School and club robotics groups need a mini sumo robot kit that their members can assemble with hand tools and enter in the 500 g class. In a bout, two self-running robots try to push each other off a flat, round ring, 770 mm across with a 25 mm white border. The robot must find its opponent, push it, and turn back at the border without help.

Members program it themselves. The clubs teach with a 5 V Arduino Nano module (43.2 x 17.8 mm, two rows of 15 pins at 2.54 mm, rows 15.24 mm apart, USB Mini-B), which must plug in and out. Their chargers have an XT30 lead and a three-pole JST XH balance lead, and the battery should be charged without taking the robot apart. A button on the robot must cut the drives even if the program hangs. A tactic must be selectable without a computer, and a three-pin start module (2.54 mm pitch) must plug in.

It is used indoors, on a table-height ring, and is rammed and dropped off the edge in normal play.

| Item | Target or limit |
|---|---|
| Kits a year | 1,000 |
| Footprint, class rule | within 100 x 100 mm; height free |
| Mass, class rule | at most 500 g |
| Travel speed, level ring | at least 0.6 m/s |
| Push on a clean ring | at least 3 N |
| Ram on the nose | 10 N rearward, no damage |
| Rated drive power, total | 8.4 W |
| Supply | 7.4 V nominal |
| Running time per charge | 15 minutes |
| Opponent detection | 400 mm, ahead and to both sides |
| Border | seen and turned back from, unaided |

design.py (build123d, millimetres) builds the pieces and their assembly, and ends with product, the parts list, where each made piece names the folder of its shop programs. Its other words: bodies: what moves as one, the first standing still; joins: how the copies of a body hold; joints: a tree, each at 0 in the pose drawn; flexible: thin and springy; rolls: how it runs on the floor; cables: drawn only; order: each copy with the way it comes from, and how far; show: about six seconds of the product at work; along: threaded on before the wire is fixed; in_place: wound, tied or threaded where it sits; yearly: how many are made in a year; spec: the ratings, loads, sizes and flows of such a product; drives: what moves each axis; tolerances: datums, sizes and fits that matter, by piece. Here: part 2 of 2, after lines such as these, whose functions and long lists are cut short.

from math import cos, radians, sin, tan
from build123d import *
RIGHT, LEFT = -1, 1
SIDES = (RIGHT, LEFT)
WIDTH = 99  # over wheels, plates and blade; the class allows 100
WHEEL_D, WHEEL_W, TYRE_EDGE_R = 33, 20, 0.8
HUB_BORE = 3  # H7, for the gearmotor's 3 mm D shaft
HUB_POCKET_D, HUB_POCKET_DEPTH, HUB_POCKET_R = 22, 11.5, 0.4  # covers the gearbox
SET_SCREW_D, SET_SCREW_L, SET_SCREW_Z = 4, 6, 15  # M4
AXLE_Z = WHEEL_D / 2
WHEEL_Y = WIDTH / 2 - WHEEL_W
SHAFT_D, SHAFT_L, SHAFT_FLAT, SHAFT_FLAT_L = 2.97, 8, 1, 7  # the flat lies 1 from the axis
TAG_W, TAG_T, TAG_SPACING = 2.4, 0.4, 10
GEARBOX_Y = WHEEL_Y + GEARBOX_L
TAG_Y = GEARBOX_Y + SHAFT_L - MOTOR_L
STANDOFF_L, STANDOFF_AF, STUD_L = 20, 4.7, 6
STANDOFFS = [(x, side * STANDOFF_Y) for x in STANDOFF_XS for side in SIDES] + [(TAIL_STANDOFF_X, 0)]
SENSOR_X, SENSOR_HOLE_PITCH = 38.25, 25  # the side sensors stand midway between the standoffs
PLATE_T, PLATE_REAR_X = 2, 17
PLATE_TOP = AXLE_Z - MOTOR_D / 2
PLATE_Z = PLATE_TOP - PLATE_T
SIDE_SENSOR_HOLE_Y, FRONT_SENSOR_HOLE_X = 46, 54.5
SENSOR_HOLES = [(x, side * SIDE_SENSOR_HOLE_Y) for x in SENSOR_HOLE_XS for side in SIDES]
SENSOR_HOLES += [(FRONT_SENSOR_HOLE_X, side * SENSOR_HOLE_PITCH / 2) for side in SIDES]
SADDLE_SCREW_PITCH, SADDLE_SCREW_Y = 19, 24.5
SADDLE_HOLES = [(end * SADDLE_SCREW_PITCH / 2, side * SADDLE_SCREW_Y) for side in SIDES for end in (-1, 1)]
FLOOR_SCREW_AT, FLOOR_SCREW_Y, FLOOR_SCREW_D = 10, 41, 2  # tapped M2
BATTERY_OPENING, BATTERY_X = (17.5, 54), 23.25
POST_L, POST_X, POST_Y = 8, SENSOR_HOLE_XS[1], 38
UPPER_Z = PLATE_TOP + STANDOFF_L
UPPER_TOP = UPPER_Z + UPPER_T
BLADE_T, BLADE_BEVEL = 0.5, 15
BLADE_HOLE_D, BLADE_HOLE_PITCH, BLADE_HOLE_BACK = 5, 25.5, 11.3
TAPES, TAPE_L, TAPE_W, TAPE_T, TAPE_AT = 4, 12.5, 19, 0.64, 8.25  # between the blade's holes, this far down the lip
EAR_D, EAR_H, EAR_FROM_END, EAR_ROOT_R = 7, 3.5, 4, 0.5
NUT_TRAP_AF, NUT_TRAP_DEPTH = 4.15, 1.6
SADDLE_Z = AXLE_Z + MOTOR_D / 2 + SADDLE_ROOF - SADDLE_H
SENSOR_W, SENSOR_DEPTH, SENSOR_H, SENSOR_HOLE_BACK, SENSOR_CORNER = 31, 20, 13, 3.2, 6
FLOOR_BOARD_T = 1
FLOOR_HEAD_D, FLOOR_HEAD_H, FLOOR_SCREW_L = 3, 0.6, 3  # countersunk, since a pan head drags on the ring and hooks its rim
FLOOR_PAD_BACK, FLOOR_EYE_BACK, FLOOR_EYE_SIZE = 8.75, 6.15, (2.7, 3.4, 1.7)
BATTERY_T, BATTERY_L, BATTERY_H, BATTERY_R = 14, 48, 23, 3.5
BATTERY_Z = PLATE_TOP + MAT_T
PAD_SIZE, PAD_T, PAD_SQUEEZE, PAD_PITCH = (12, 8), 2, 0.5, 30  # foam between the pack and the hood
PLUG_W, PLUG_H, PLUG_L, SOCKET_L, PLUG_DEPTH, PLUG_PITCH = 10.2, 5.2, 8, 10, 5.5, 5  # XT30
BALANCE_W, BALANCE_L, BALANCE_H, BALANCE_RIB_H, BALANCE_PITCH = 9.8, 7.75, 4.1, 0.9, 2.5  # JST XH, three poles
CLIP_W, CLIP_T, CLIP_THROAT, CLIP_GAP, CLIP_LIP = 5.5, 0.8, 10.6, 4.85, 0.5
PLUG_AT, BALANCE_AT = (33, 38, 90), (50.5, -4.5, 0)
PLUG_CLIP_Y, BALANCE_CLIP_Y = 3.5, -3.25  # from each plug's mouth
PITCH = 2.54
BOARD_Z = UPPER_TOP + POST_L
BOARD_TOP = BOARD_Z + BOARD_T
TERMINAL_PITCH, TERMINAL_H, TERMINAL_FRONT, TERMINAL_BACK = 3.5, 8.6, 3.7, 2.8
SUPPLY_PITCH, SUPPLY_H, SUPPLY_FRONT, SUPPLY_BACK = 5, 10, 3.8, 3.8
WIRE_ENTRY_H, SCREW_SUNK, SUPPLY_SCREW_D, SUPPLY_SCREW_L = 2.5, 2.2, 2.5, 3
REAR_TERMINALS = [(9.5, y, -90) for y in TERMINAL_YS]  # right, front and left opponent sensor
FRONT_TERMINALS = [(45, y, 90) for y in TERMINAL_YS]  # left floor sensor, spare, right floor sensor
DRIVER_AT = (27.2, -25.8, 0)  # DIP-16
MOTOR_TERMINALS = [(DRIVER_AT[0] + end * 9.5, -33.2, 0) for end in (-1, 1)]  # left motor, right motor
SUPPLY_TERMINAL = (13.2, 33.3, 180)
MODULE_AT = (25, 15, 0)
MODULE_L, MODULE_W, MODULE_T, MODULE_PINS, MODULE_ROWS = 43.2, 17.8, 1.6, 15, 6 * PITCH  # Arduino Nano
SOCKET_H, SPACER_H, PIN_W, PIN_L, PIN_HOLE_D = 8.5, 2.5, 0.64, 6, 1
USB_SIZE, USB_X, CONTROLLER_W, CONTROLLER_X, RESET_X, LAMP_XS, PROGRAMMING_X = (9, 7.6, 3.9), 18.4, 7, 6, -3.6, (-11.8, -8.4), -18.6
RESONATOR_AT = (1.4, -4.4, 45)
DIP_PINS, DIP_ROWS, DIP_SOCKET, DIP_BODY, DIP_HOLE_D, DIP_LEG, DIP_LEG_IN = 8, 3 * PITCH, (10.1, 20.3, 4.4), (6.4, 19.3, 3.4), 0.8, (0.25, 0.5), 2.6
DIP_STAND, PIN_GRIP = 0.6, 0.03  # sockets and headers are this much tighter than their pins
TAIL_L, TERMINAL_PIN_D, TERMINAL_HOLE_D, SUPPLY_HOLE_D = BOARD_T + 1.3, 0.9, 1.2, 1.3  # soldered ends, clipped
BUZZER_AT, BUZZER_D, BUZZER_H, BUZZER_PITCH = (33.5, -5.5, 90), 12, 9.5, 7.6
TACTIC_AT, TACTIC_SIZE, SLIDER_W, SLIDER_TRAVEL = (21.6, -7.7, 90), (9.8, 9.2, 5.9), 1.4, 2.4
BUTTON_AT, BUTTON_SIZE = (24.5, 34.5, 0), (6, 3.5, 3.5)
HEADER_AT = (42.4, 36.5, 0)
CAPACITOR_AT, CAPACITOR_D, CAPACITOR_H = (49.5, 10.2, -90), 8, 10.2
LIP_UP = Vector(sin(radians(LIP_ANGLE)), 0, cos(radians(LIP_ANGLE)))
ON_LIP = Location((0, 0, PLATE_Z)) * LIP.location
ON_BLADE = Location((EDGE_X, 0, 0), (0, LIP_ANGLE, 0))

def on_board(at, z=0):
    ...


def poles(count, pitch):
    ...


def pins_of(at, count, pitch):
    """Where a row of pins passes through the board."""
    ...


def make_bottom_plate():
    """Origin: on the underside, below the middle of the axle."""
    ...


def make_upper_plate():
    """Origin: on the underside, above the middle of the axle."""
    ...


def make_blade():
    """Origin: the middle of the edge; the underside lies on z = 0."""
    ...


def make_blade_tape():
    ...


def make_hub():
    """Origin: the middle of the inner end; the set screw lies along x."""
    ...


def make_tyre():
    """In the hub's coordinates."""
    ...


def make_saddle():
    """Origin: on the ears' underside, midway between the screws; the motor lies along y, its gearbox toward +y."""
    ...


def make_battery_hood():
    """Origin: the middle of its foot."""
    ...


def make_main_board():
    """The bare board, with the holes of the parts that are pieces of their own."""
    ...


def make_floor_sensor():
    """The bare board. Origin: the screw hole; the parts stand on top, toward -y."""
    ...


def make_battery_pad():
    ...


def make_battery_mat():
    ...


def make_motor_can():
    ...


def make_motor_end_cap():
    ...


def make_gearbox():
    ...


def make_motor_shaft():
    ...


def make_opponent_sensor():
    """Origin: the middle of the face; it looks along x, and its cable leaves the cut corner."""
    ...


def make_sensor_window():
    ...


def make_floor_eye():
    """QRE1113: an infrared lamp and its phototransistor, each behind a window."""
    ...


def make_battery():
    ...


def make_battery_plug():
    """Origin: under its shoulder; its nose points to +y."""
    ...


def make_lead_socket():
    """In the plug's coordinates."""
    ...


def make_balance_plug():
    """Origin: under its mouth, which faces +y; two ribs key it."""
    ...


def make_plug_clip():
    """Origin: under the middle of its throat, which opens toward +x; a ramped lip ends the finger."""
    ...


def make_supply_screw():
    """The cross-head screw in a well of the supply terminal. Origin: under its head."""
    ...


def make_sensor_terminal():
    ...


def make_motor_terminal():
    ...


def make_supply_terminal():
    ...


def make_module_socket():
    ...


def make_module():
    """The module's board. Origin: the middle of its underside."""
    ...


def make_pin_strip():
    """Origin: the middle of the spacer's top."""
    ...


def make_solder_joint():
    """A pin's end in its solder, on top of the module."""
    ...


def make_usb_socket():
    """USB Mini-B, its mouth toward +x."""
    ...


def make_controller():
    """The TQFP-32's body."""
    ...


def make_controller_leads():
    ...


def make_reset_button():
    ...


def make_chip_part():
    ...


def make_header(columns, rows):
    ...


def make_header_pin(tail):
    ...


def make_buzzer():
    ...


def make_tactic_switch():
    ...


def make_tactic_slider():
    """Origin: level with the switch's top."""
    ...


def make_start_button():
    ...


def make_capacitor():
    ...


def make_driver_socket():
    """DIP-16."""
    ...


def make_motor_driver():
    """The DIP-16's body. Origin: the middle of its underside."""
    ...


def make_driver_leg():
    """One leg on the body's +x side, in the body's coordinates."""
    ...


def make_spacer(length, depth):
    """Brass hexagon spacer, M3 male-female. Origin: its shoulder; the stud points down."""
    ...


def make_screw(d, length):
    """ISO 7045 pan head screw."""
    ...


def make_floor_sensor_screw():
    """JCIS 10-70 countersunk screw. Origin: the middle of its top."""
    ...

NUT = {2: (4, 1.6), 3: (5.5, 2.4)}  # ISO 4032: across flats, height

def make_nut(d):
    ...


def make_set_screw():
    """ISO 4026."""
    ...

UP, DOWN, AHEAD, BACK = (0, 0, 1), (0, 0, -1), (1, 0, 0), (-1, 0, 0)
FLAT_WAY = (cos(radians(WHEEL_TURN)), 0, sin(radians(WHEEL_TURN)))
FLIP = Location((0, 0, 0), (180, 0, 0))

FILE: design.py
def on_axle(side, y, x_dir=FLAT_WAY):
    return Plane((0, side * y, AXLE_Z), x_dir=x_dir, z_dir=(0, side, 0)).location


SENSOR_Z = PLATE_TOP + SENSOR_H / 2
SENSOR_PLACES = [  # right, left, front; the last two lie on their other face, which turns their cables toward the tail
    Location((SENSOR_X, -SIDE_SENSOR_HOLE_Y - SENSOR_HOLE_BACK, SENSOR_Z), -90),
    Location((SENSOR_X, SIDE_SENSOR_HOLE_Y + SENSOR_HOLE_BACK, SENSOR_Z), 90) * FLIP,
    Location((FRONT_SENSOR_HOLE_X + SENSOR_HOLE_BACK, 0, SENSOR_Z + BLADE_T)) * FLIP]
FLOOR_PLACES = [ON_LIP * Plane((FLOOR_SCREW_AT, side * FLOOR_SCREW_Y, -PLATE_T), x_dir=(0, 1, 0), z_dir=DOWN).location for side in SIDES]
ON_MODULE = on_board(MODULE_AT, BOARD_TOP + SOCKET_H + SPACER_H + MODULE_T)
DRIVER_PLACE = on_board(DRIVER_AT, BOARD_TOP + DIP_SOCKET[2] + DIP_STAND)
PLUG_PLACE, BALANCE_PLACE = on_board(PLUG_AT, UPPER_TOP + CLIP_T), on_board(BALANCE_AT, UPPER_TOP + CLIP_T)
CLIP_PLACES = [PLUG_PLACE * Location((0, PLUG_CLIP_Y, -CLIP_T)), BALANCE_PLACE * Location((0, BALANCE_CLIP_Y, -CLIP_T))]

if __name__ == "__main__":
    hub, tyre, saddle, floor_sensor, battery_pad = make_hub(), make_tyre(), make_saddle(), make_floor_sensor(), make_battery_pad()
    can, end_cap, gearbox, shaft = make_motor_can(), make_motor_end_cap(), make_gearbox(), make_motor_shaft()
    sensor, window, eye, tape, clip = make_opponent_sensor(), make_sensor_window(), make_floor_eye(), make_blade_tape(), make_plug_clip()
    sensor_terminal, motor_terminal, module_socket, pin_strip = make_sensor_terminal(), make_motor_terminal(), make_module_socket(), make_pin_strip()
    chip_part, driver_leg, slider, solder_joint, supply_screw = make_chip_part(), make_driver_leg(), make_tactic_slider(), make_solder_joint(), make_supply_screw()
    programming_pin, header_pin = make_header_pin(0), make_header_pin(TAIL_L)
    standoff, post, set_screw, nut, small_nut = make_spacer(STANDOFF_L, 9), make_spacer(POST_L, 6), make_set_screw(), make_nut(3), make_nut(2)
    plate_screw, board_screw, sensor_screw, saddle_screw, floor_screw = make_screw(3, 8), make_screw(3, 6), make_screw(3, 18), make_screw(2, 16), make_floor_sensor_screw()
    assembly = Compound(children=[
        Location((0, 0, PLATE_Z)) * make_bottom_plate(),  # Bottom plate-1
        Location((0, 0, UPPER_Z)) * make_upper_plate(),  # Upper plate-1
        ON_BLADE * make_blade(),  # Blade-1
        *[ON_LIP * Location((TAPE_AT, y, 0)) * tape for y in poles(TAPES, BLADE_HOLE_PITCH)],  # Blade tape
        *[Location((x, y, PLATE_TOP)) * standoff for x, y in STANDOFFS],  # Standoff
        *[Location((x, y, PLATE_Z - NUT[3][1]), 30) * nut for x, y in STANDOFFS],  # Standoff nut
        *[Location((x, y, UPPER_TOP), 45) * plate_screw for x, y in STANDOFFS],  # Plate screw
        *[on_axle(side, GEARBOX_Y, (-side, 0, 0)) * can for side in SIDES],  # Motor
        *[on_axle(side, GEARBOX_Y, (-side, 0, 0)) * end_cap for side in SIDES],  # Motor end cap
        *[on_axle(side, GEARBOX_Y, (-side, 0, 0)) * gearbox for side in SIDES],  # Gearbox
        *[on_axle(side, GEARBOX_Y) * shaft for side in SIDES],  # Output shaft
        *[Location((0, side * SADDLE_SCREW_Y, SADDLE_Z), 90 - side * 90) * saddle for side in SIDES],  # Saddle
        *[Location((x, y, PLATE_Z)) * FLIP * saddle_screw for x, y in SADDLE_HOLES],  # Saddle screw
        *[Location((x, y, SADDLE_Z + EAR_H - NUT_TRAP_DEPTH), 30) * small_nut for x, y in SADDLE_HOLES],  # Saddle nut
        *[on_axle(side, WHEEL_Y) * hub for side in SIDES],  # Hub
        *[on_axle(side, WHEEL_Y) * tyre for side in SIDES],  # Tyre
        *[on_axle(side, WHEEL_Y) * Location((SHAFT_FLAT + SET_SCREW_L, 0, SET_SCREW_Z), (0, 90, 0)) * set_screw for side in SIDES],  # Set screw
        *[place * sensor for place in SENSOR_PLACES],  # Opponent sensor
        *[place * window for place in SENSOR_PLACES],  # Sensor window
        *[Location((x, y, PLATE_Z)) * FLIP * sensor_screw for x, y in SENSOR_HOLES],  # Sensor screw
        *[Location((x, y, PLATE_TOP + SENSOR_H + BLADE_T * (x == FRONT_SENSOR_HOLE_X)), 30) * nut for x, y in SENSOR_HOLES],  # Sensor nut
        *[place * floor_sensor for place in FLOOR_PLACES],  # Floor sensor
        *[place * Location((0, -FLOOR_EYE_BACK, FLOOR_BOARD_T)) * eye for place in FLOOR_PLACES],  # Floor eye
        *[place * Location((0, 0, FLOOR_BOARD_T)) * floor_screw for place in FLOOR_PLACES],  # Floor sensor screw
        Location((BATTERY_X, 0, PLATE_TOP)) * make_battery_mat(),  # Battery mat-1
        Location((BATTERY_X, 0, BATTERY_Z)) * make_battery(),  # Battery-1
        *[Location((BATTERY_X, y, BATTERY_Z + BATTERY_H)) * battery_pad for y in poles(2, PAD_PITCH)],  # Battery pad
        Location((BATTERY_X, 0, PLATE_TOP)) * make_battery_hood(),  # Battery hood-1
        *[place * clip for place in CLIP_PLACES],  # Plug clip
        PLUG_PLACE * make_battery_plug(),  # Battery plug-1
        PLUG_PLACE * make_lead_socket(),  # Lead socket-1
        BALANCE_PLACE * make_balance_plug(),  # Balance plug-1
        *[Location((POST_X, side * POST_Y, UPPER_TOP)) * post for side in SIDES],  # Board post
        *[Location((POST_X, side * POST_Y, UPPER_Z - NUT[3][1])) * nut for side in SIDES],  # Post nut
        *[Location((POST_X, side * POST_Y, BOARD_TOP), 45) * board_screw for side in SIDES],  # Board screw
        Location((0, 0, BOARD_Z)) * make_main_board(),  # Main board-1
        *[on_board(at, BOARD_TOP) * sensor_terminal for at in REAR_TERMINALS + FRONT_TERMINALS],  # Sensor terminal
        *[on_board(at, BOARD_TOP) * motor_terminal for at in MOTOR_TERMINALS],  # Motor terminal
        on_board(SUPPLY_TERMINAL, BOARD_TOP) * make_supply_terminal(),  # Supply terminal-1
        *[on_board(SUPPLY_TERMINAL, BOARD_TOP) * Location((x, 0, SUPPLY_H - SCREW_SUNK)) * supply_screw for x in poles(2, SUPPLY_PITCH)],  # Supply terminal screw
        on_board(BUZZER_AT, BOARD_TOP) * make_buzzer(),  # Buzzer-1
        on_board(CAPACITOR_AT, BOARD_TOP) * make_capacitor(),  # Storage capacitor-1
        on_board(BUTTON_AT, BOARD_TOP) * make_start_button(),  # Start button-1
        on_board(TACTIC_AT, BOARD_TOP) * make_tactic_switch(),  # Tactic switch-1
        *[on_board(TACTIC_AT, BOARD_TOP) * Location((0, y, TACTIC_SIZE[2])) * slider for y in poles(3, PITCH)],  # Tactic slider
        on_board(HEADER_AT, BOARD_TOP) * make_header(3, 1),  # Start header-1
        *[on_board(HEADER_AT, BOARD_TOP) * Location((x, 0, 0)) * header_pin for x in poles(3, PITCH)],  # Start header pin
        on_board(DRIVER_AT, BOARD_TOP) * make_driver_socket(),  # Driver socket-1
        DRIVER_PLACE * make_motor_driver(),  # Motor driver-1
        *[DRIVER_PLACE * Location((0, y, 0), turn) * driver_leg for turn in (0, 180) for y in poles(DIP_PINS, PITCH)],  # Driver leg
        *[on_board(MODULE_AT, BOARD_TOP) * Location((0, y, 0)) * module_socket for y in poles(2, MODULE_ROWS)],  # Module socket
        ON_MODULE * Location((0, 0, -MODULE_T)) * make_module(),  # Controller module-1
        *[ON_MODULE * Location((0, y, -MODULE_T)) * pin_strip for y in poles(2, MODULE_ROWS)],  # Module pin strip
        *[ON_MODULE * Location((x, y, 0)) * solder_joint for x in poles(MODULE_PINS, PITCH) for y in poles(2, MODULE_ROWS)],  # Module solder joint
        ON_MODULE * Location((USB_X, 0, 0)) * make_usb_socket(),  # Module USB socket-1
        ON_MODULE * Location((CONTROLLER_X, 0, 0), 45) * make_controller(),  # Module chip-1
        ON_MODULE * Location((CONTROLLER_X, 0, 0), 45) * make_controller_leads(),  # Module chip leads-1
        ON_MODULE * Location((RESET_X, 0, 0)) * make_reset_button(),  # Module reset button-1
        *[ON_MODULE * Location((x, y, 0)) * chip_part for x in LAMP_XS for y in poles(4, PITCH)],  # Module small part
        ON_MODULE * on_board(RESONATOR_AT) * chip_part,  # Module small part-9
        ON_MODULE * Location((PROGRAMMING_X, 0, 0)) * make_header(2, 3),  # Module header-1
        *[ON_MODULE * Location((PROGRAMMING_X + x, y, 0)) * programming_pin for x in poles(2, PITCH) for y in poles(3, PITCH)],  # Module header pin
    ])

# The leads' ways, between their ends
SENSOR_CABLE_WAYS = [  # right, front, left: round the battery, up through the tongue, to where the sleeve ends
    [(22.7, -29.7, 16), (14.1, -25.1, 19), (11.1, -21.3, 19.9), (9, -12.5, 20.5), (6.8, -4.3, 21.8), (3.3, -0.1, 24.1), (-1, 2.3, 28.9), (-3, 3.2, 35.3),
     (-2.5, 3.5, 42)],
    [(36.8, 18.2, 16.9), (32.8, 24.9, 20.6), (26.7, 28.9, 24.3), (20.4, 28.8, 25.8), (14.5, 25.1, 25.7), (10.5, 17.1, 24.8), (8.2, 7.9, 25.3), (5, 3.3, 27),
     (0.4, -0.5, 31.7), (-2.1, -4.5, 38.9), (-1.5, -9, 43)],
    [(21.6, 29.2, 15.9), (13.9, 24.9, 18.9), (10.7, 20.4, 20.7), (8.6, 11.7, 21.3), (7.6, 4.5, 23), (5.9, 0.6, 25.7), (0.9, -4, 31.9), (-2.7, -8.7, 35.7),
     (-3.7, -14.4, 38.9), (-2.5, -20.5, 41.5)],
]
SLEEVE_ENDS = [(0.27, 0, 0.96), (0.27, -0.83, 0.48), (0.28, -0.9, 0.33)]
SENSOR_CORE_WAYS = [  # from each sleeve to its three poles
    [(-0.9, 3.4, 44.1), (2.1, 3, 44.7), (6.3, 2.5, 43.2)],
    [(-0.7, 2.8, 44.4), (3, 0.8, 44.6), (5.9, -0.6, 43.4)],
    [(-0.8, 2.3, 44.7), (2.4, -1.4, 44.7), (5.5, -3.9, 43.4)],
    [(-0.1, -10.8, 43.9), (2.7, -11.6, 43.9), (6.6, -11.1, 42.9)],
    [(0, -11.2, 43.8), (3.1, -13.1, 43.5), (6.4, -14, 42.8)],
    [(0.2, -12.4, 44), (2.6, -15.3, 43.8), (5.5, -17.2, 43)],
    [(-1.1, -22.4, 42.2), (2.2, -23.6, 42.5), (6, -23.9, 42.5)],
    [(-0.5, -23.3, 42.3), (2.7, -25.5, 42.5), (6.1, -26.9, 42.5)],
    [(-0.6, -24.3, 42.3), (2.2, -27.7, 42.5), (5.5, -30.1, 42.5)],
]
MOTOR_LEAD_WAYS = [  # left motor, then right: round the battery, over the right sensor, up through the wide slot
    [(7.6, -0.1, 11.5), (11, -6.8, 11.4), (12.1, -14.6, 11.4), (13.6, -22.1, 11.7), (17.2, -27.8, 13.3), (20.6, -31.4, 17.8), (25.3, -32.6, 23.2),
     (30.9, -35.5, 26.8), (33.5, -40.7, 30.9), (30.6, -45.4, 35.8), (23.7, -45.9, 39.8), (17.5, -40.9, 41.9)],
    [(6, 0.7, 17.6), (9.7, -4.7, 16.2), (11.4, -11.4, 17.4), (12.5, -18.1, 19.8), (15.2, -24.7, 22.1), (21.6, -28.9, 22.9), (29.3, -31.2, 23),
     (36.6, -33.9, 24.7), (39.7, -38.4, 30), (36.3, -42.8, 36), (28.6, -44.3, 40), (21.4, -40.7, 41.9)],
    [(7.1, -5.5, 11.1), (10.1, -11.8, 10.3), (11.8, -18.8, 9.9), (15.2, -25, 10.5), (21.3, -27.5, 13.2), (27, -28, 17.9), (32.3, -29, 23.4),
     (36.4, -34.3, 26.6), (38.5, -40.6, 30.1), (37.9, -43.9, 36.1), (35.9, -41.1, 41.5)],
    [(6.3, -4.6, 16.6), (9.3, -11.1, 13.5), (11.6, -19, 13), (16.1, -25.7, 14.1), (24.3, -26.3, 16.7), (30.2, -26.7, 19.8), (35.9, -29.1, 23),
     (40.5, -34.3, 25.8), (42.8, -40.5, 29.7), (42.1, -44, 36), (39.6, -41, 41.5)],
]
FLOOR_LEAD_WAYS = [  # right, then left: up through both plates and round the board's front edge
    [(57.9, -34.2, 5.1), (56.2, -30.2, 6.4), (55.2, -27.4, 9.6), (54.9, -26.2, 14.3), (55.2, -26.8, 19.4), (55.7, -28.2, 24.5), (56, -29.5, 29.8),
     (56.6, -30.4, 35.4), (55, -30.8, 40.2), (50.5, -30.9, 42.4)],
    [(57.8, -37.1, 5.4), (56.1, -33.7, 6.5), (55, -30.9, 9.2), (54.1, -28.4, 13.5), (53.6, -27.1, 18.7), (54.2, -26.5, 24.4), (55.3, -26.3, 30),
     (56.1, -26.6, 35.4), (55, -27, 40.1), (50.9, -27.3, 42.4)],
    [(57.5, -38.1, 4.4), (56.1, -33, 5.6), (55.6, -29.7, 9.4), (55.2, -28.3, 14.2), (54.6, -28, 19.4), (54.6, -28, 24.5), (55.9, -27.6, 29.6),
     (57.2, -26.5, 35.1), (55.6, -25.2, 39.6), (50.9, -24.2, 42.1)],
    [(57.5, 39, 5.1), (55.7, 34.4, 6.3), (54.9, 30.1, 9.5), (54.2, 26.3, 13.9), (53.3, 22.6, 18.4), (52.1, 18.7, 22.6), (51.3, 14.4, 26.6),
     (51.8, 10.1, 30.6), (54.7, 5.5, 33.3), (56.6, 1.3, 36.3), (55.5, -2.2, 39.7), (51.3, -4.3, 42)],
    [(57.7, 36.4, 5.3), (56, 32.1, 6.7), (54.9, 28.5, 9.4), (53.6, 25.2, 13.3), (52.2, 22.2, 17.6), (50.9, 19, 21.7), (50.1, 15.2, 25.5), (50.5, 10.9, 28.9),
     (52.4, 6.9, 32.2), (55.1, 3.5, 36), (55, 0.6, 40.1), (51.1, -1, 42.4)],
    [(57.9, 34.3, 5.2), (56.2, 30.4, 6.5), (54.8, 26.7, 9.5), (53.5, 23.7, 13.1), (52.3, 20.9, 16.9), (51.4, 18, 20.7), (51.2, 14.9, 24.3), (51.9, 11.6, 28),
     (53.8, 9.1, 32.1), (55.7, 6.6, 36.5), (54.8, 4.3, 40.4), (50.8, 2.7, 42.4)],
]
BATTERY_LEAD_WAYS = [  # plus and minus, from the pack, under the board in a bight that pays out 15 mm, to its plug
    [(28.9, -30.1, 32.5), (36.1, -30.8, 34.7), (40.9, -23.9, 35.9), (38, -13.6, 35.1), (33.9, -3.5, 34.2), (34.7, 6.4, 33.9), (40.7, 13.1, 34.2),
     (47.4, 17.9, 34.7), (51.5, 23.7, 35), (51, 29.8, 34.7), (46.8, 34.1, 33.9)],
    [(27.3, -31, 31.4), (35.2, -31.7, 31.5), (40.1, -24.1, 31.5), (38.3, -13.8, 31.5), (35.6, -3.6, 31.5), (36.9, 6, 31.5), (42.7, 12.5, 31.4),
     (49, 17.4, 31.4), (52.8, 23.3, 31.6), (52.3, 29.7, 32.1), (48.4, 34.9, 32.8), (44.4, 39.5, 33.3)],
]
SUPPLY_LEAD_WAYS = [  # plus and minus, from the socket round the board's left edge
    [(17.4, 37.4, 32.3), (14.2, 42.7, 33.1), (13.6, 45.6, 36.7), (14.1, 45.2, 41), (15, 41.8, 43.7)],
    [(20, 41.1, 33.1), (13.6, 44.8, 32.6), (9.7, 45.8, 35.4), (8, 44.1, 39.3), (8.9, 39.4, 42.3)],
]
BALANCE_LEAD_WAYS = [  # minus, middle and plus, from the pack to its plug
    [(25.1, -31.1, 31.3), (32.5, -34.3, 31.3), (41, -31.1, 31.7), (46.5, -22.7, 32.4)],
    [(24.3, -31.9, 31.4), (32.6, -35.5, 31.5), (42.1, -32.2, 31.7), (48.5, -23.4, 32.4)],
    [(23.5, -32.7, 31.3), (32.6, -36.7, 31.2), (43.1, -33.3, 31.5), (50.5, -24.1, 32.3)],
]
SENSOR_CABLE_D, POWER_WIRE_D, SIGNAL_WIRE_D = 3, 1.5, 1
BATTERY_WIRE_D, SUPPLY_WIRE_D = 1.8, 1.5  # AWG 20: in silicone on the pack, thin-walled from the socket on
BATTERY_LEAD_XS, BALANCE_LEAD_XS, BATTERY_LEAD_Z = (2.6, 0.7), (-0.9, -2, -3.1), 31.3  # from the pack's middle


def lead(d, finish, start, leaves, way, end, arrives):
    """A cable on the chassis, which leaves its start and meets its end in the given directions."""
    points = [Vector(p) for p in (start, *way, end)]
    steps = [(b - a).normalized() for a, b in zip(points, points[1:])]
    directions = [Vector(leaves), *(a + b for a, b in zip(steps, steps[1:])), Vector(arrives)]
    return {"d": d, "finish": finish, "through": [["chassis", list(p), list(v.normalized())] for p, v in zip(points, directions)]}


def clamps(at, count, pitch=TERMINAL_PITCH):
    """Where the wires end in a terminal, and the direction in which they go in."""
    inward = (-sin(radians(at[2])), cos(radians(at[2])), 0)
    return [(pin + Vector(0, 0, BOARD_TOP + WIRE_ENTRY_H), inward) for pin in pins_of(at, count, pitch)]


def spot(place, *at):
    return (place * Location(at)).position


# Rails
#   Battery, two cells, 7.4 V (8.4 V charged), 10 A: pack with its protection board, AWG 20 leads, XT30 pair (15 A), terminal J1, 3.5 A polyfuse,
#     reverse-polarity switch Q1. It feeds the module, which reads it through a divider, and the drive switch Q3. The pack is charged where it stands,
#     through its XT30 and its three-pole balance plug.
#   Drives, the same voltage, 2.6 A at most: from Q3 to the storage capacitor and the bridge U1, which has 10 uF at each supply pin. Lamp D1 shows that it is live.
#   5 V, 0.2 A: the module's regulator. It feeds the logic, the five sensors, the buzzer and the start module's header.
# Consumers
#   Left motor: U1 channel 1, terminal J2, speed D3, direction D4; right motor: channel 2, terminal J3, D11 and D2; a red and black pair of AWG 22 each.
#     Each draws 0.5 A when its tyre slips and 1.1 A at rated torque. On a charged pack its 1.9 ohm would take 4.5 A at a start and 8.5 A at a reversal,
#     so a shunt and a comparator (U3) for each channel chop the bridge at 1.3 A. That is under the
#     bridge's 1.6 A, and both together are under the ratings of its socket, the polyfuse, the plug and the pack. So neither the
#     polyfuse nor the bridge's thermal cut-out can be counted on to end a lasting stall; the stop button does.
#   Opponent sensors right, front, left: terminals J4 to J6, inputs A2 to A4, a sleeved three-core cable each, 15 mA.
#   Floor sensors left, right: terminals J7 and J9, inputs A1 and A0, three wires each, 18 mA.
#   Start and stop button SW1, on the board: it toggles the latch U4, which wakes up off. Off, the latch opens Q3 and holds all four inputs of the bridge
#     low through U2, whatever the program or a start module does. On, it starts the program's countdown at D10.
#   Start module, if one is fitted: header J10, input D12. There are no brakes, encoders or fans.
BLACK, RED, WHITE, BLUE, BROWN = "black rubber", "#d21e32 plastic", "white plastic", "#3c64d2 plastic", "brown plastic"
CABLE_EXIT = (SENSOR_CORNER / 2 - SENSOR_DEPTH, (SENSOR_CORNER - SENSOR_W) / 2, 0)
cables = []
for k, place in enumerate((SENSOR_PLACES[0], SENSOR_PLACES[2], SENSOR_PLACES[1])):
    *way, sleeve_end = SENSOR_CABLE_WAYS[k]
    cables.append(lead(SENSOR_CABLE_D, BLACK, spot(place, *CABLE_EXIT), spot(place, -1, -1, 0) - place.position, way, sleeve_end, SLEEVE_ENDS[k]))
    for colour, way, clamp in zip((BLACK, RED, WHITE), SENSOR_CORE_WAYS[3 * k:], clamps(REAR_TERMINALS[k], 3)):
        cables.append(lead(SIGNAL_WIRE_D, colour, sleeve_end, SLEEVE_ENDS[k], way, *clamp))
for k, side in enumerate((LEFT, RIGHT)):
    for colour, z, leaves, way, clamp in zip((BLACK, RED), poles(2, TAG_SPACING), (AHEAD, (1, 0, -1)), MOTOR_LEAD_WAYS[2 * k:], clamps(MOTOR_TERMINALS[k], 2)):
        cables.append(lead(POWER_WIRE_D, colour, (TAG_W / 2, side * (TAG_Y + TAG_W / 2), AXLE_Z + z), leaves, way, *clamp))
for k, (side, terminal) in enumerate(zip(SIDES, FRONT_TERMINALS[::-2])):
    for colour, x, way, clamp in zip((BLUE, BROWN, BLACK), poles(3, -PITCH), FLOOR_LEAD_WAYS[3 * k:], clamps(terminal, 3)):
        pad = spot(FLOOR_PLACES[k], x, -FLOOR_PAD_BACK, FLOOR_BOARD_T + SIGNAL_WIRE_D / 2)
        cables.append(lead(SIGNAL_WIRE_D, colour, pad, (-0.6, -side * 0.8, 0), way, *clamp))
for k, (colour, x, clamp) in enumerate(zip((RED, BLACK), poles(2, PLUG_PITCH), clamps(SUPPLY_TERMINAL, 2, SUPPLY_PITCH))):
    pack = (BATTERY_X + BATTERY_LEAD_XS[k], -BATTERY_L / 2, BATTERY_LEAD_Z)
    cables.append(lead(BATTERY_WIRE_D, colour, pack, (0, RIGHT, 0), BATTERY_LEAD_WAYS[k], spot(PLUG_PLACE, x, -PLUG_L, PLUG_H / 2), BACK))
    cables.append(lead(SUPPLY_WIRE_D, colour, spot(PLUG_PLACE, x, SOCKET_L, PLUG_H / 2), BACK, SUPPLY_LEAD_WAYS[k], *clamp))
for colour, at, way, x in zip((BLACK, BLUE, RED), BALANCE_LEAD_XS, BALANCE_LEAD_WAYS, poles(3, BALANCE_PITCH)):
    pack = (BATTERY_X + at, -BATTERY_L / 2, BATTERY_LEAD_Z)
    cables.append(lead(SIGNAL_WIRE_D, colour, pack, (0, RIGHT, 0), way, spot(BALANCE_PLACE, x, -BALANCE_L, BALANCE_H / 2), (0, LEFT, 0)))


def copies(name, count):
    return [f"{name}-{k}" for k in range(1, count + 1)]


def tapped(length, depth):
    """The threads of a male-female M3 spacer."""
    return [{"male": True, "d": 3, "pitch": 0.5, "from": [0, 0, 0], "to": [0, 0, -STUD_L]},
            {"male": False, "d": 3, "pitch": 0.5, "from": [0, 0, length], "to": [0, 0, length - depth]}]


def put(what, way, travel):
    return {"put": what, "from": list(way), "travel": travel}


GEARMOTOR = "brushed DC gear motor 6 V 4.2 W, 48:1, 400 rpm, 15 x 12 x 47, 3 mm D shaft"
MR45 = "infrared opponent sensor MR45, 5 V 15 mA, range 450 mm, with cable"
NANO = "Arduino Nano module, ATmega328P 5 V 16 MHz"
BRIDGE = "dual MOSFET H-bridge MX1919, DIP-16, to 9.6 V, 2 x 1.6 A, 3.5 A peak, with thermal cut-out"
XT30 = "XT30 two-pole keyed battery connector pair, 15 A, 30 A peak"
SUPPLY_BLOCK = "PCB screw terminal, 2-way, pitch 5, 15 A"
DIP_SWITCH, HEADER = "DIP slide switch, 3-way, 24 V 25 mA", "pin header 1 x 3, pitch 2.54"
SOLDERED = [*copies("Sensor terminal", 6), *copies("Motor terminal", 2), "Driver socket-1", *copies("Module socket", 2),
            "Buzzer-1", "Storage capacitor-1", "Start button-1"]
SUPPLY = ["Supply terminal-1", *copies("Supply terminal screw", 2)]
TACTICS = ["Tactic switch-1", *copies("Tactic slider", 3)]
START_HEADER = ["Start header-1", *copies("Start header pin", 3)]
DRIVER = ["Motor driver-1", *copies("Driver leg", 2 * DIP_PINS)]
MODULE = ["Controller module-1", *copies("Module pin strip", 2), "Module USB socket-1", "Module chip-1", "Module chip leads-1", "Module reset button-1",
          *copies("Module solder joint", 2 * MODULE_PINS), *copies("Module small part", 9), "Module header-1", *copies("Module header pin", 6)]
WHEELS = (("right wheel", 1, RIGHT), ("left wheel", 2, LEFT))

product = {
    "name": "Mini sumo robot",
    "yearly": 1000,
    "pieces": {
        "Bottom plate": {"folder": "bottom_plate", "material": "stainless steel 304", "finish": "stainless steel"},
        "Upper plate": {"folder": "upper_plate", "material": "stainless steel 304", "finish": "stainless steel"},
        "Blade": {"folder": "blade", "material": "stainless spring steel 301", "finish": "stainless steel"},
        "Hub": {"folder": "hub", "material": "aluminium 6061-T6", "finish": "aluminium"},
        "Tyre": {"folder": "tyre", "material": "silicone", "finish": "#ff5a14 rubber"},
        "Saddle": {"folder": "saddle", "material": "PA6-GF30", "finish": "white plastic"},
        "Main board": {"folder": "main_board", "material": "FR4", "finish": "#c8201e plastic"},
        "Floor sensor": {"folder": "floor_sensor", "material": "FR4", "finish": "#c8201e plastic"},
        "Battery pad": {"folder": "battery_pad", "material": "foam", "finish": "black rubber"},
        "Battery mat": {"folder": "battery_mat", "material": "foam", "finish": "black rubber"},
        "Battery hood": {"folder": "battery_hood", "material": "PC-ABS V0", "finish": "black plastic"},
        "Blade tape": {"bought": "double-sided acrylic foam tape 0.64 x 19", "material": "foam", "finish": "dark grey plastic", "grams": 0.1},
        "Motor": {"bought": GEARMOTOR, "finish": "zinc steel", "grams": 14.5},
        "Motor end cap": {"bought": GEARMOTOR, "finish": "black plastic", "grams": 0.7},
        "Gearbox": {"bought": GEARMOTOR, "finish": "brass", "grams": 4.6},
        "Output shaft": {"bought": GEARMOTOR, "finish": "steel", "grams": 1.2},
        "Opponent sensor": {"bought": MR45, "finish": "black plastic", "grams": 8},
        "Sensor window": {"bought": MR45, "finish": "#3c3478 plastic", "grams": 0.3},
        "Floor eye": {"bought": "infrared reflectance sensor QRE1113GR, SMD, 20 mA", "finish": "black plastic", "grams": 0.03},
        "Battery": {"bought": "lithium polymer battery 2S 7.4 V 0.45 Ah 30C, shrink-wrapped, with balance lead and a 10 A protection board that reads its own thermistor",
                    "finish": "light grey plastic", "grams": 29},
        "Battery plug": {"bought": XT30, "finish": "yellow plastic", "grams": 0.9},
        "Lead socket": {"bought": XT30, "finish": "yellow plastic", "grams": 0.8},
        "Balance plug": {"bought": "JST XH plug, three poles, keyed, 3 A", "finish": "white plastic", "grams": 0.3},
        "Plug clip": {"bought": "self-adhesive nylon flat cable clip, 10 x 5", "material": "PA6", "finish": "black plastic", "flexible": True, "grams": 0.15},
        "Sensor terminal": {"bought": "PCB screw terminal, 3-way, pitch 3.5, 10 A", "finish": "#46aa46 plastic", "inside": "#1e5a28 plastic", "grams": 1.6},
        "Motor terminal": {"bought": "PCB screw terminal, 2-way, pitch 3.5, 10 A", "finish": "#73be82 plastic", "inside": "#1e5a28 plastic", "grams": 1.1},
        "Supply terminal": {"bought": SUPPLY_BLOCK, "finish": "#69b996 plastic", "inside": "zinc steel", "grams": 1.6,
                            "threads": [{"male": False, "d": SUPPLY_SCREW_D, "pitch": 0.45, "from": [x, 0, SUPPLY_H - SCREW_SUNK],
                                         "to": [x, 0, SUPPLY_H - SCREW_SUNK - SUPPLY_SCREW_L]} for x in poles(2, SUPPLY_PITCH)]},

        "Supply terminal screw": {"bought": SUPPLY_BLOCK, "finish": "zinc steel", "grams": 0.2,
                                  "threads": [{"male": True, "d": SUPPLY_SCREW_D, "pitch": 0.45, "from": [0, 0, 0], "to": [0, 0, -SUPPLY_SCREW_L]}]},
        "Buzzer": {"bought": "magnetic buzzer 5 V 30 mA, 12 x 9.5", "finish": "black plastic", "grams": 1.6},
        "Storage capacitor": {"bought": "electrolytic capacitor 470 uF 16 V, SMD 8 x 10", "finish": "aluminium", "grams": 0.9},
        "Start button": {"bought": "tactile push button 6 x 3.5, SMD, 12 V 50 mA", "finish": "#e6e0d2 plastic", "grams": 0.2},
        "Tactic switch": {"bought": DIP_SWITCH, "finish": "#dc3c50 plastic", "grams": 0.6},
        "Tactic slider": {"bought": DIP_SWITCH, "finish": "white plastic", "grams": 0.01},
        "Start header": {"bought": HEADER, "finish": "black plastic", "grams": 0.06},
        "Start header pin": {"bought": HEADER, "finish": "tin", "grams": 0.04},
        "Driver socket": {"bought": "IC socket DIP-16, turned contacts, 3 A", "finish": "black plastic", "grams": 0.8},
        "Motor driver": {"bought": BRIDGE, "finish": "#2d3238 plastic", "grams": 0.85},
        "Driver leg": {"bought": BRIDGE, "finish": "tin", "grams": 0.01},
        "Module socket": {"bought": "socket strip 1 x 15, pitch 2.54", "finish": "black plastic", "grams": 1.1},
        "Controller module": {"bought": NANO, "finish": "#236ebe plastic", "inside": "tin", "grams": 3.2},
        "Module pin strip": {"bought": NANO, "finish": "black plastic", "grams": 0.9},
        "Module USB socket": {"bought": NANO, "finish": "nickel", "grams": 0.8},
        "Module chip": {"bought": NANO, "finish": "#3c4148 plastic", "grams": 0.15},
        "Module chip leads": {"bought": NANO, "finish": "tin", "grams": 0.03},
        "Module solder joint": {"bought": NANO, "finish": "tin", "grams": 0.005},
        "Module reset button": {"bought": NANO, "finish": "white plastic", "grams": 0.1},
        "Module small part": {"bought": NANO, "finish": "white plastic", "grams": 0.01},
        "Module header": {"bought": NANO, "finish": "black plastic", "grams": 0.12},
        "Module header pin": {"bought": NANO, "finish": "tin", "grams": 0.03},
        "Standoff": {"bought": "brass hexagon spacer M3 x 20, male-female", "material": "brass C360", "finish": "brass", "threads": tapped(STANDOFF_L, 9)},
        "Board post": {"bought": "brass hexagon spacer M3 x 8, male-female", "material": "brass C360", "finish": "brass", "threads": tapped(POST_L, 6)},
        # Screws and nuts are set with medium thread lock, but for the two board screws
        "Standoff nut": {"bought": "ISO4032 M3"},
        "Sensor nut": {"bought": "ISO4032 M3"},
        "Post nut": {"bought": "ISO4032 M3"},
        "Saddle nut": {"bought": "ISO4032 M2"},
        "Plate screw": {"bought": "ISO7045 M3x8"},
        "Board screw": {"bought": "ISO7045 M3x6"},
        "Sensor screw": {"bought": "ISO7045 M3x18"},
        "Saddle screw": {"bought": "ISO7045 M2x16"},
        "Floor sensor screw": {"bought": "countersunk precision screw JCIS 10-70 M2 x 3, head 3 x 0.6", "material": "bolt steel 23MnB4", "finish": "zinc steel",
                               "threads": [{"male": True, "d": FLOOR_SCREW_D, "pitch": 0.4, "from": [0, 0, -FLOOR_HEAD_H], "to": [0, 0, -FLOOR_SCREW_L]}]},
        "Set screw": {"bought": "ISO4026 M4x6"},
    },
    "bodies": {"chassis": [], **{name: [f"{piece}-{k}" for piece in ("Hub", "Tyre", "Set screw", "Output shaft")] for name, k, _ in WHEELS}},
    "joins": [
        *[[f"Tyre-{k}", f"Hub-{k}", "overmould"] for k in (1, 2)],  # on a primed rim
        *[[tape, other, "glue"] for tape in copies("Blade tape", TAPES) for other in ("Bottom plate-1", "Blade-1")],  # tape and foam are self-adhesive
        ["Battery mat-1", "Bottom plate-1", "glue"],
        ["Battery-1", "Battery mat-1", "rests"],  # the hood shuts it in, and squeezes its pads by a quarter
        *[[pad, "Battery-1", "glue"] for pad in copies("Battery pad", 2)],
        *[[part, "Main board-1", "solder"] for part in (*SOLDERED, SUPPLY[0], TACTICS[0], *START_HEADER[1:])],
        *[[f"Floor eye-{k}", f"Floor sensor-{k}", "solder"] for k in (1, 2)],
        *[[strip, "Controller module-1", "solder"] for strip in copies("Module pin strip", 2)],
        *[[f"Module pin strip-{k}", f"Module socket-{k}", "press"] for k in (1, 2)],  # module and driver sit in spring contacts, and pull out
        *[[leg, "Driver socket-1", "press"] for leg in DRIVER[1:]],
        *[[pin, START_HEADER[0], "press"] for pin in START_HEADER[1:]],
        *[[clip, "Upper plate-1", "glue"] for clip in copies("Plug clip", 2)],
        ["Lead socket-1", "Plug clip-1", "clamp"],
        ["Balance plug-1", "Plug clip-2", "clamp"],
    ],
    "joints": [{"name": name, "type": "hinge", "on": "chassis", "moves": name, "at": [0, side * GEARBOX_Y, AXLE_Z], "axis": [0, 1, 0]} for name, _, side in WHEELS],
    # Speed at 6 V, peak at the board's 1.3 A limit; the rotor and the gears before the last stay inside the bought gearmotor
    "drives": [{"joint": name, "by": [f"Gearbox-{k}", f"Output shaft-{k}"], "rated": 0.12, "peak": 0.14, "speed": 2400, "brake": False} for name, k, _ in WHEELS],
    "rolls": {"along": list(AHEAD), "wheels": [[name, f"Tyre-{k}"] for name, k, _ in WHEELS]},
    "cables": cables,
    "order": [
        {"put": ["Bottom plate-1"]},
        put(["Battery mat-1"], UP, 10),
        *[put([f"{piece}-{k}" for piece in ("Motor", "Motor end cap", "Gearbox", "Output shaft")], UP, 20) for k in (1, 2)],
        put(copies("Saddle", 2), UP, 20),
        put(copies("Saddle nut", 4), UP, 15),
        put(copies("Saddle screw", 4), DOWN, 20),
        put(copies("Standoff", 5), UP, 25),
        put(copies("Standoff nut", 5), DOWN, 10),
        put(copies("Blade tape", TAPES), LIP_UP, 10),
        put(["Blade-1"], UP, 25),
        *[put([f"Opponent sensor-{k}", f"Sensor window-{k}"], UP, 25) for k in (1, 2, 3)],
        put(copies("Sensor screw", 6), DOWN, 22),
        put(copies("Sensor nut", 6), UP, 12),
        *[step for k in (1, 2) for step in (
            {"group": f"floor sensor {k}", "steps": [{"put": [f"Floor sensor-{k}"]}, put([f"Floor eye-{k}"], -LIP_UP, 5)]},
            put([f"@floor sensor {k}"], -LIP_UP, 10))],
        put(copies("Floor sensor screw", 2), -LIP_UP, 10),
        *[step for name, k, side in WHEELS for step in (
            {"group": name, "steps": [{"put": [f"Hub-{k}"]}, {"put": [f"Tyre-{k}"], "in_place": "poured"}]},
            put([f"@{name}"], (0, side, 0), 25),
            put([f"Set screw-{k}"], FLAT_WAY, 20))],
        {"group": "deck", "steps": [{"put": ["Upper plate-1"]}, put(copies("Board post", 2), UP, 10), put(copies("Post nut", 2), DOWN, 25),
                                    put(copies("Plug clip", 2), UP, 10)]},
        put(["@deck"], UP, 25),
        put(copies("Plate screw", 5), UP, 20),
        put(["Battery-1"], UP, 35),
        put(copies("Battery pad", 2), UP, 10),
        put(["Battery hood-1"], UP, 35),
        {"group": "controller", "steps": [{"put": ["Main board-1"]}, *[put(parts, UP, 15) for parts in (SOLDERED, SUPPLY, TACTICS, START_HEADER, DRIVER, MODULE)]]},
        put(["@controller"], UP, 15),
        put(copies("Board screw", 2), UP, 25),
        put(["Battery plug-1", "Lead socket-1"], (0, LEFT, 0), 18),
        put(["Balance plug-1"], AHEAD, 16),
    ],
    "show": [
        {"light": True, "seconds": 0.8},
        {"move": {"roll": 50}, "seconds": 1.3},
        {"move": {"roll": 160}, "seconds": 0.9},
        {"move": {"roll": 0}, "seconds": 1.6},
        {"move": {"roll": 140}, "seconds": 1.4},
    ],
    "tolerances": {"Hub": {"general": "ISO 2768-mK", "datums": [[0, HUB_POCKET_D / 4, HUB_POCKET_DEPTH], [0, HUB_BORE / 2, WHEEL_W - 2]],
                           "features": [{"at": [0, HUB_BORE / 2, WHEEL_W - 2], "size": "H7"}]}},
    "spec": {"size": [99, WIDTH, 62], "grams": 387, "volts": 7.4, "watts": 8.4, "run_hours": 0.25,
             "loads": [{"on": "Blade-1", "newtons": 10, "way": list(BACK)}, *[{"joint": name, "newton_metres": 0.12} for name, _, _ in WHEELS]]},
}
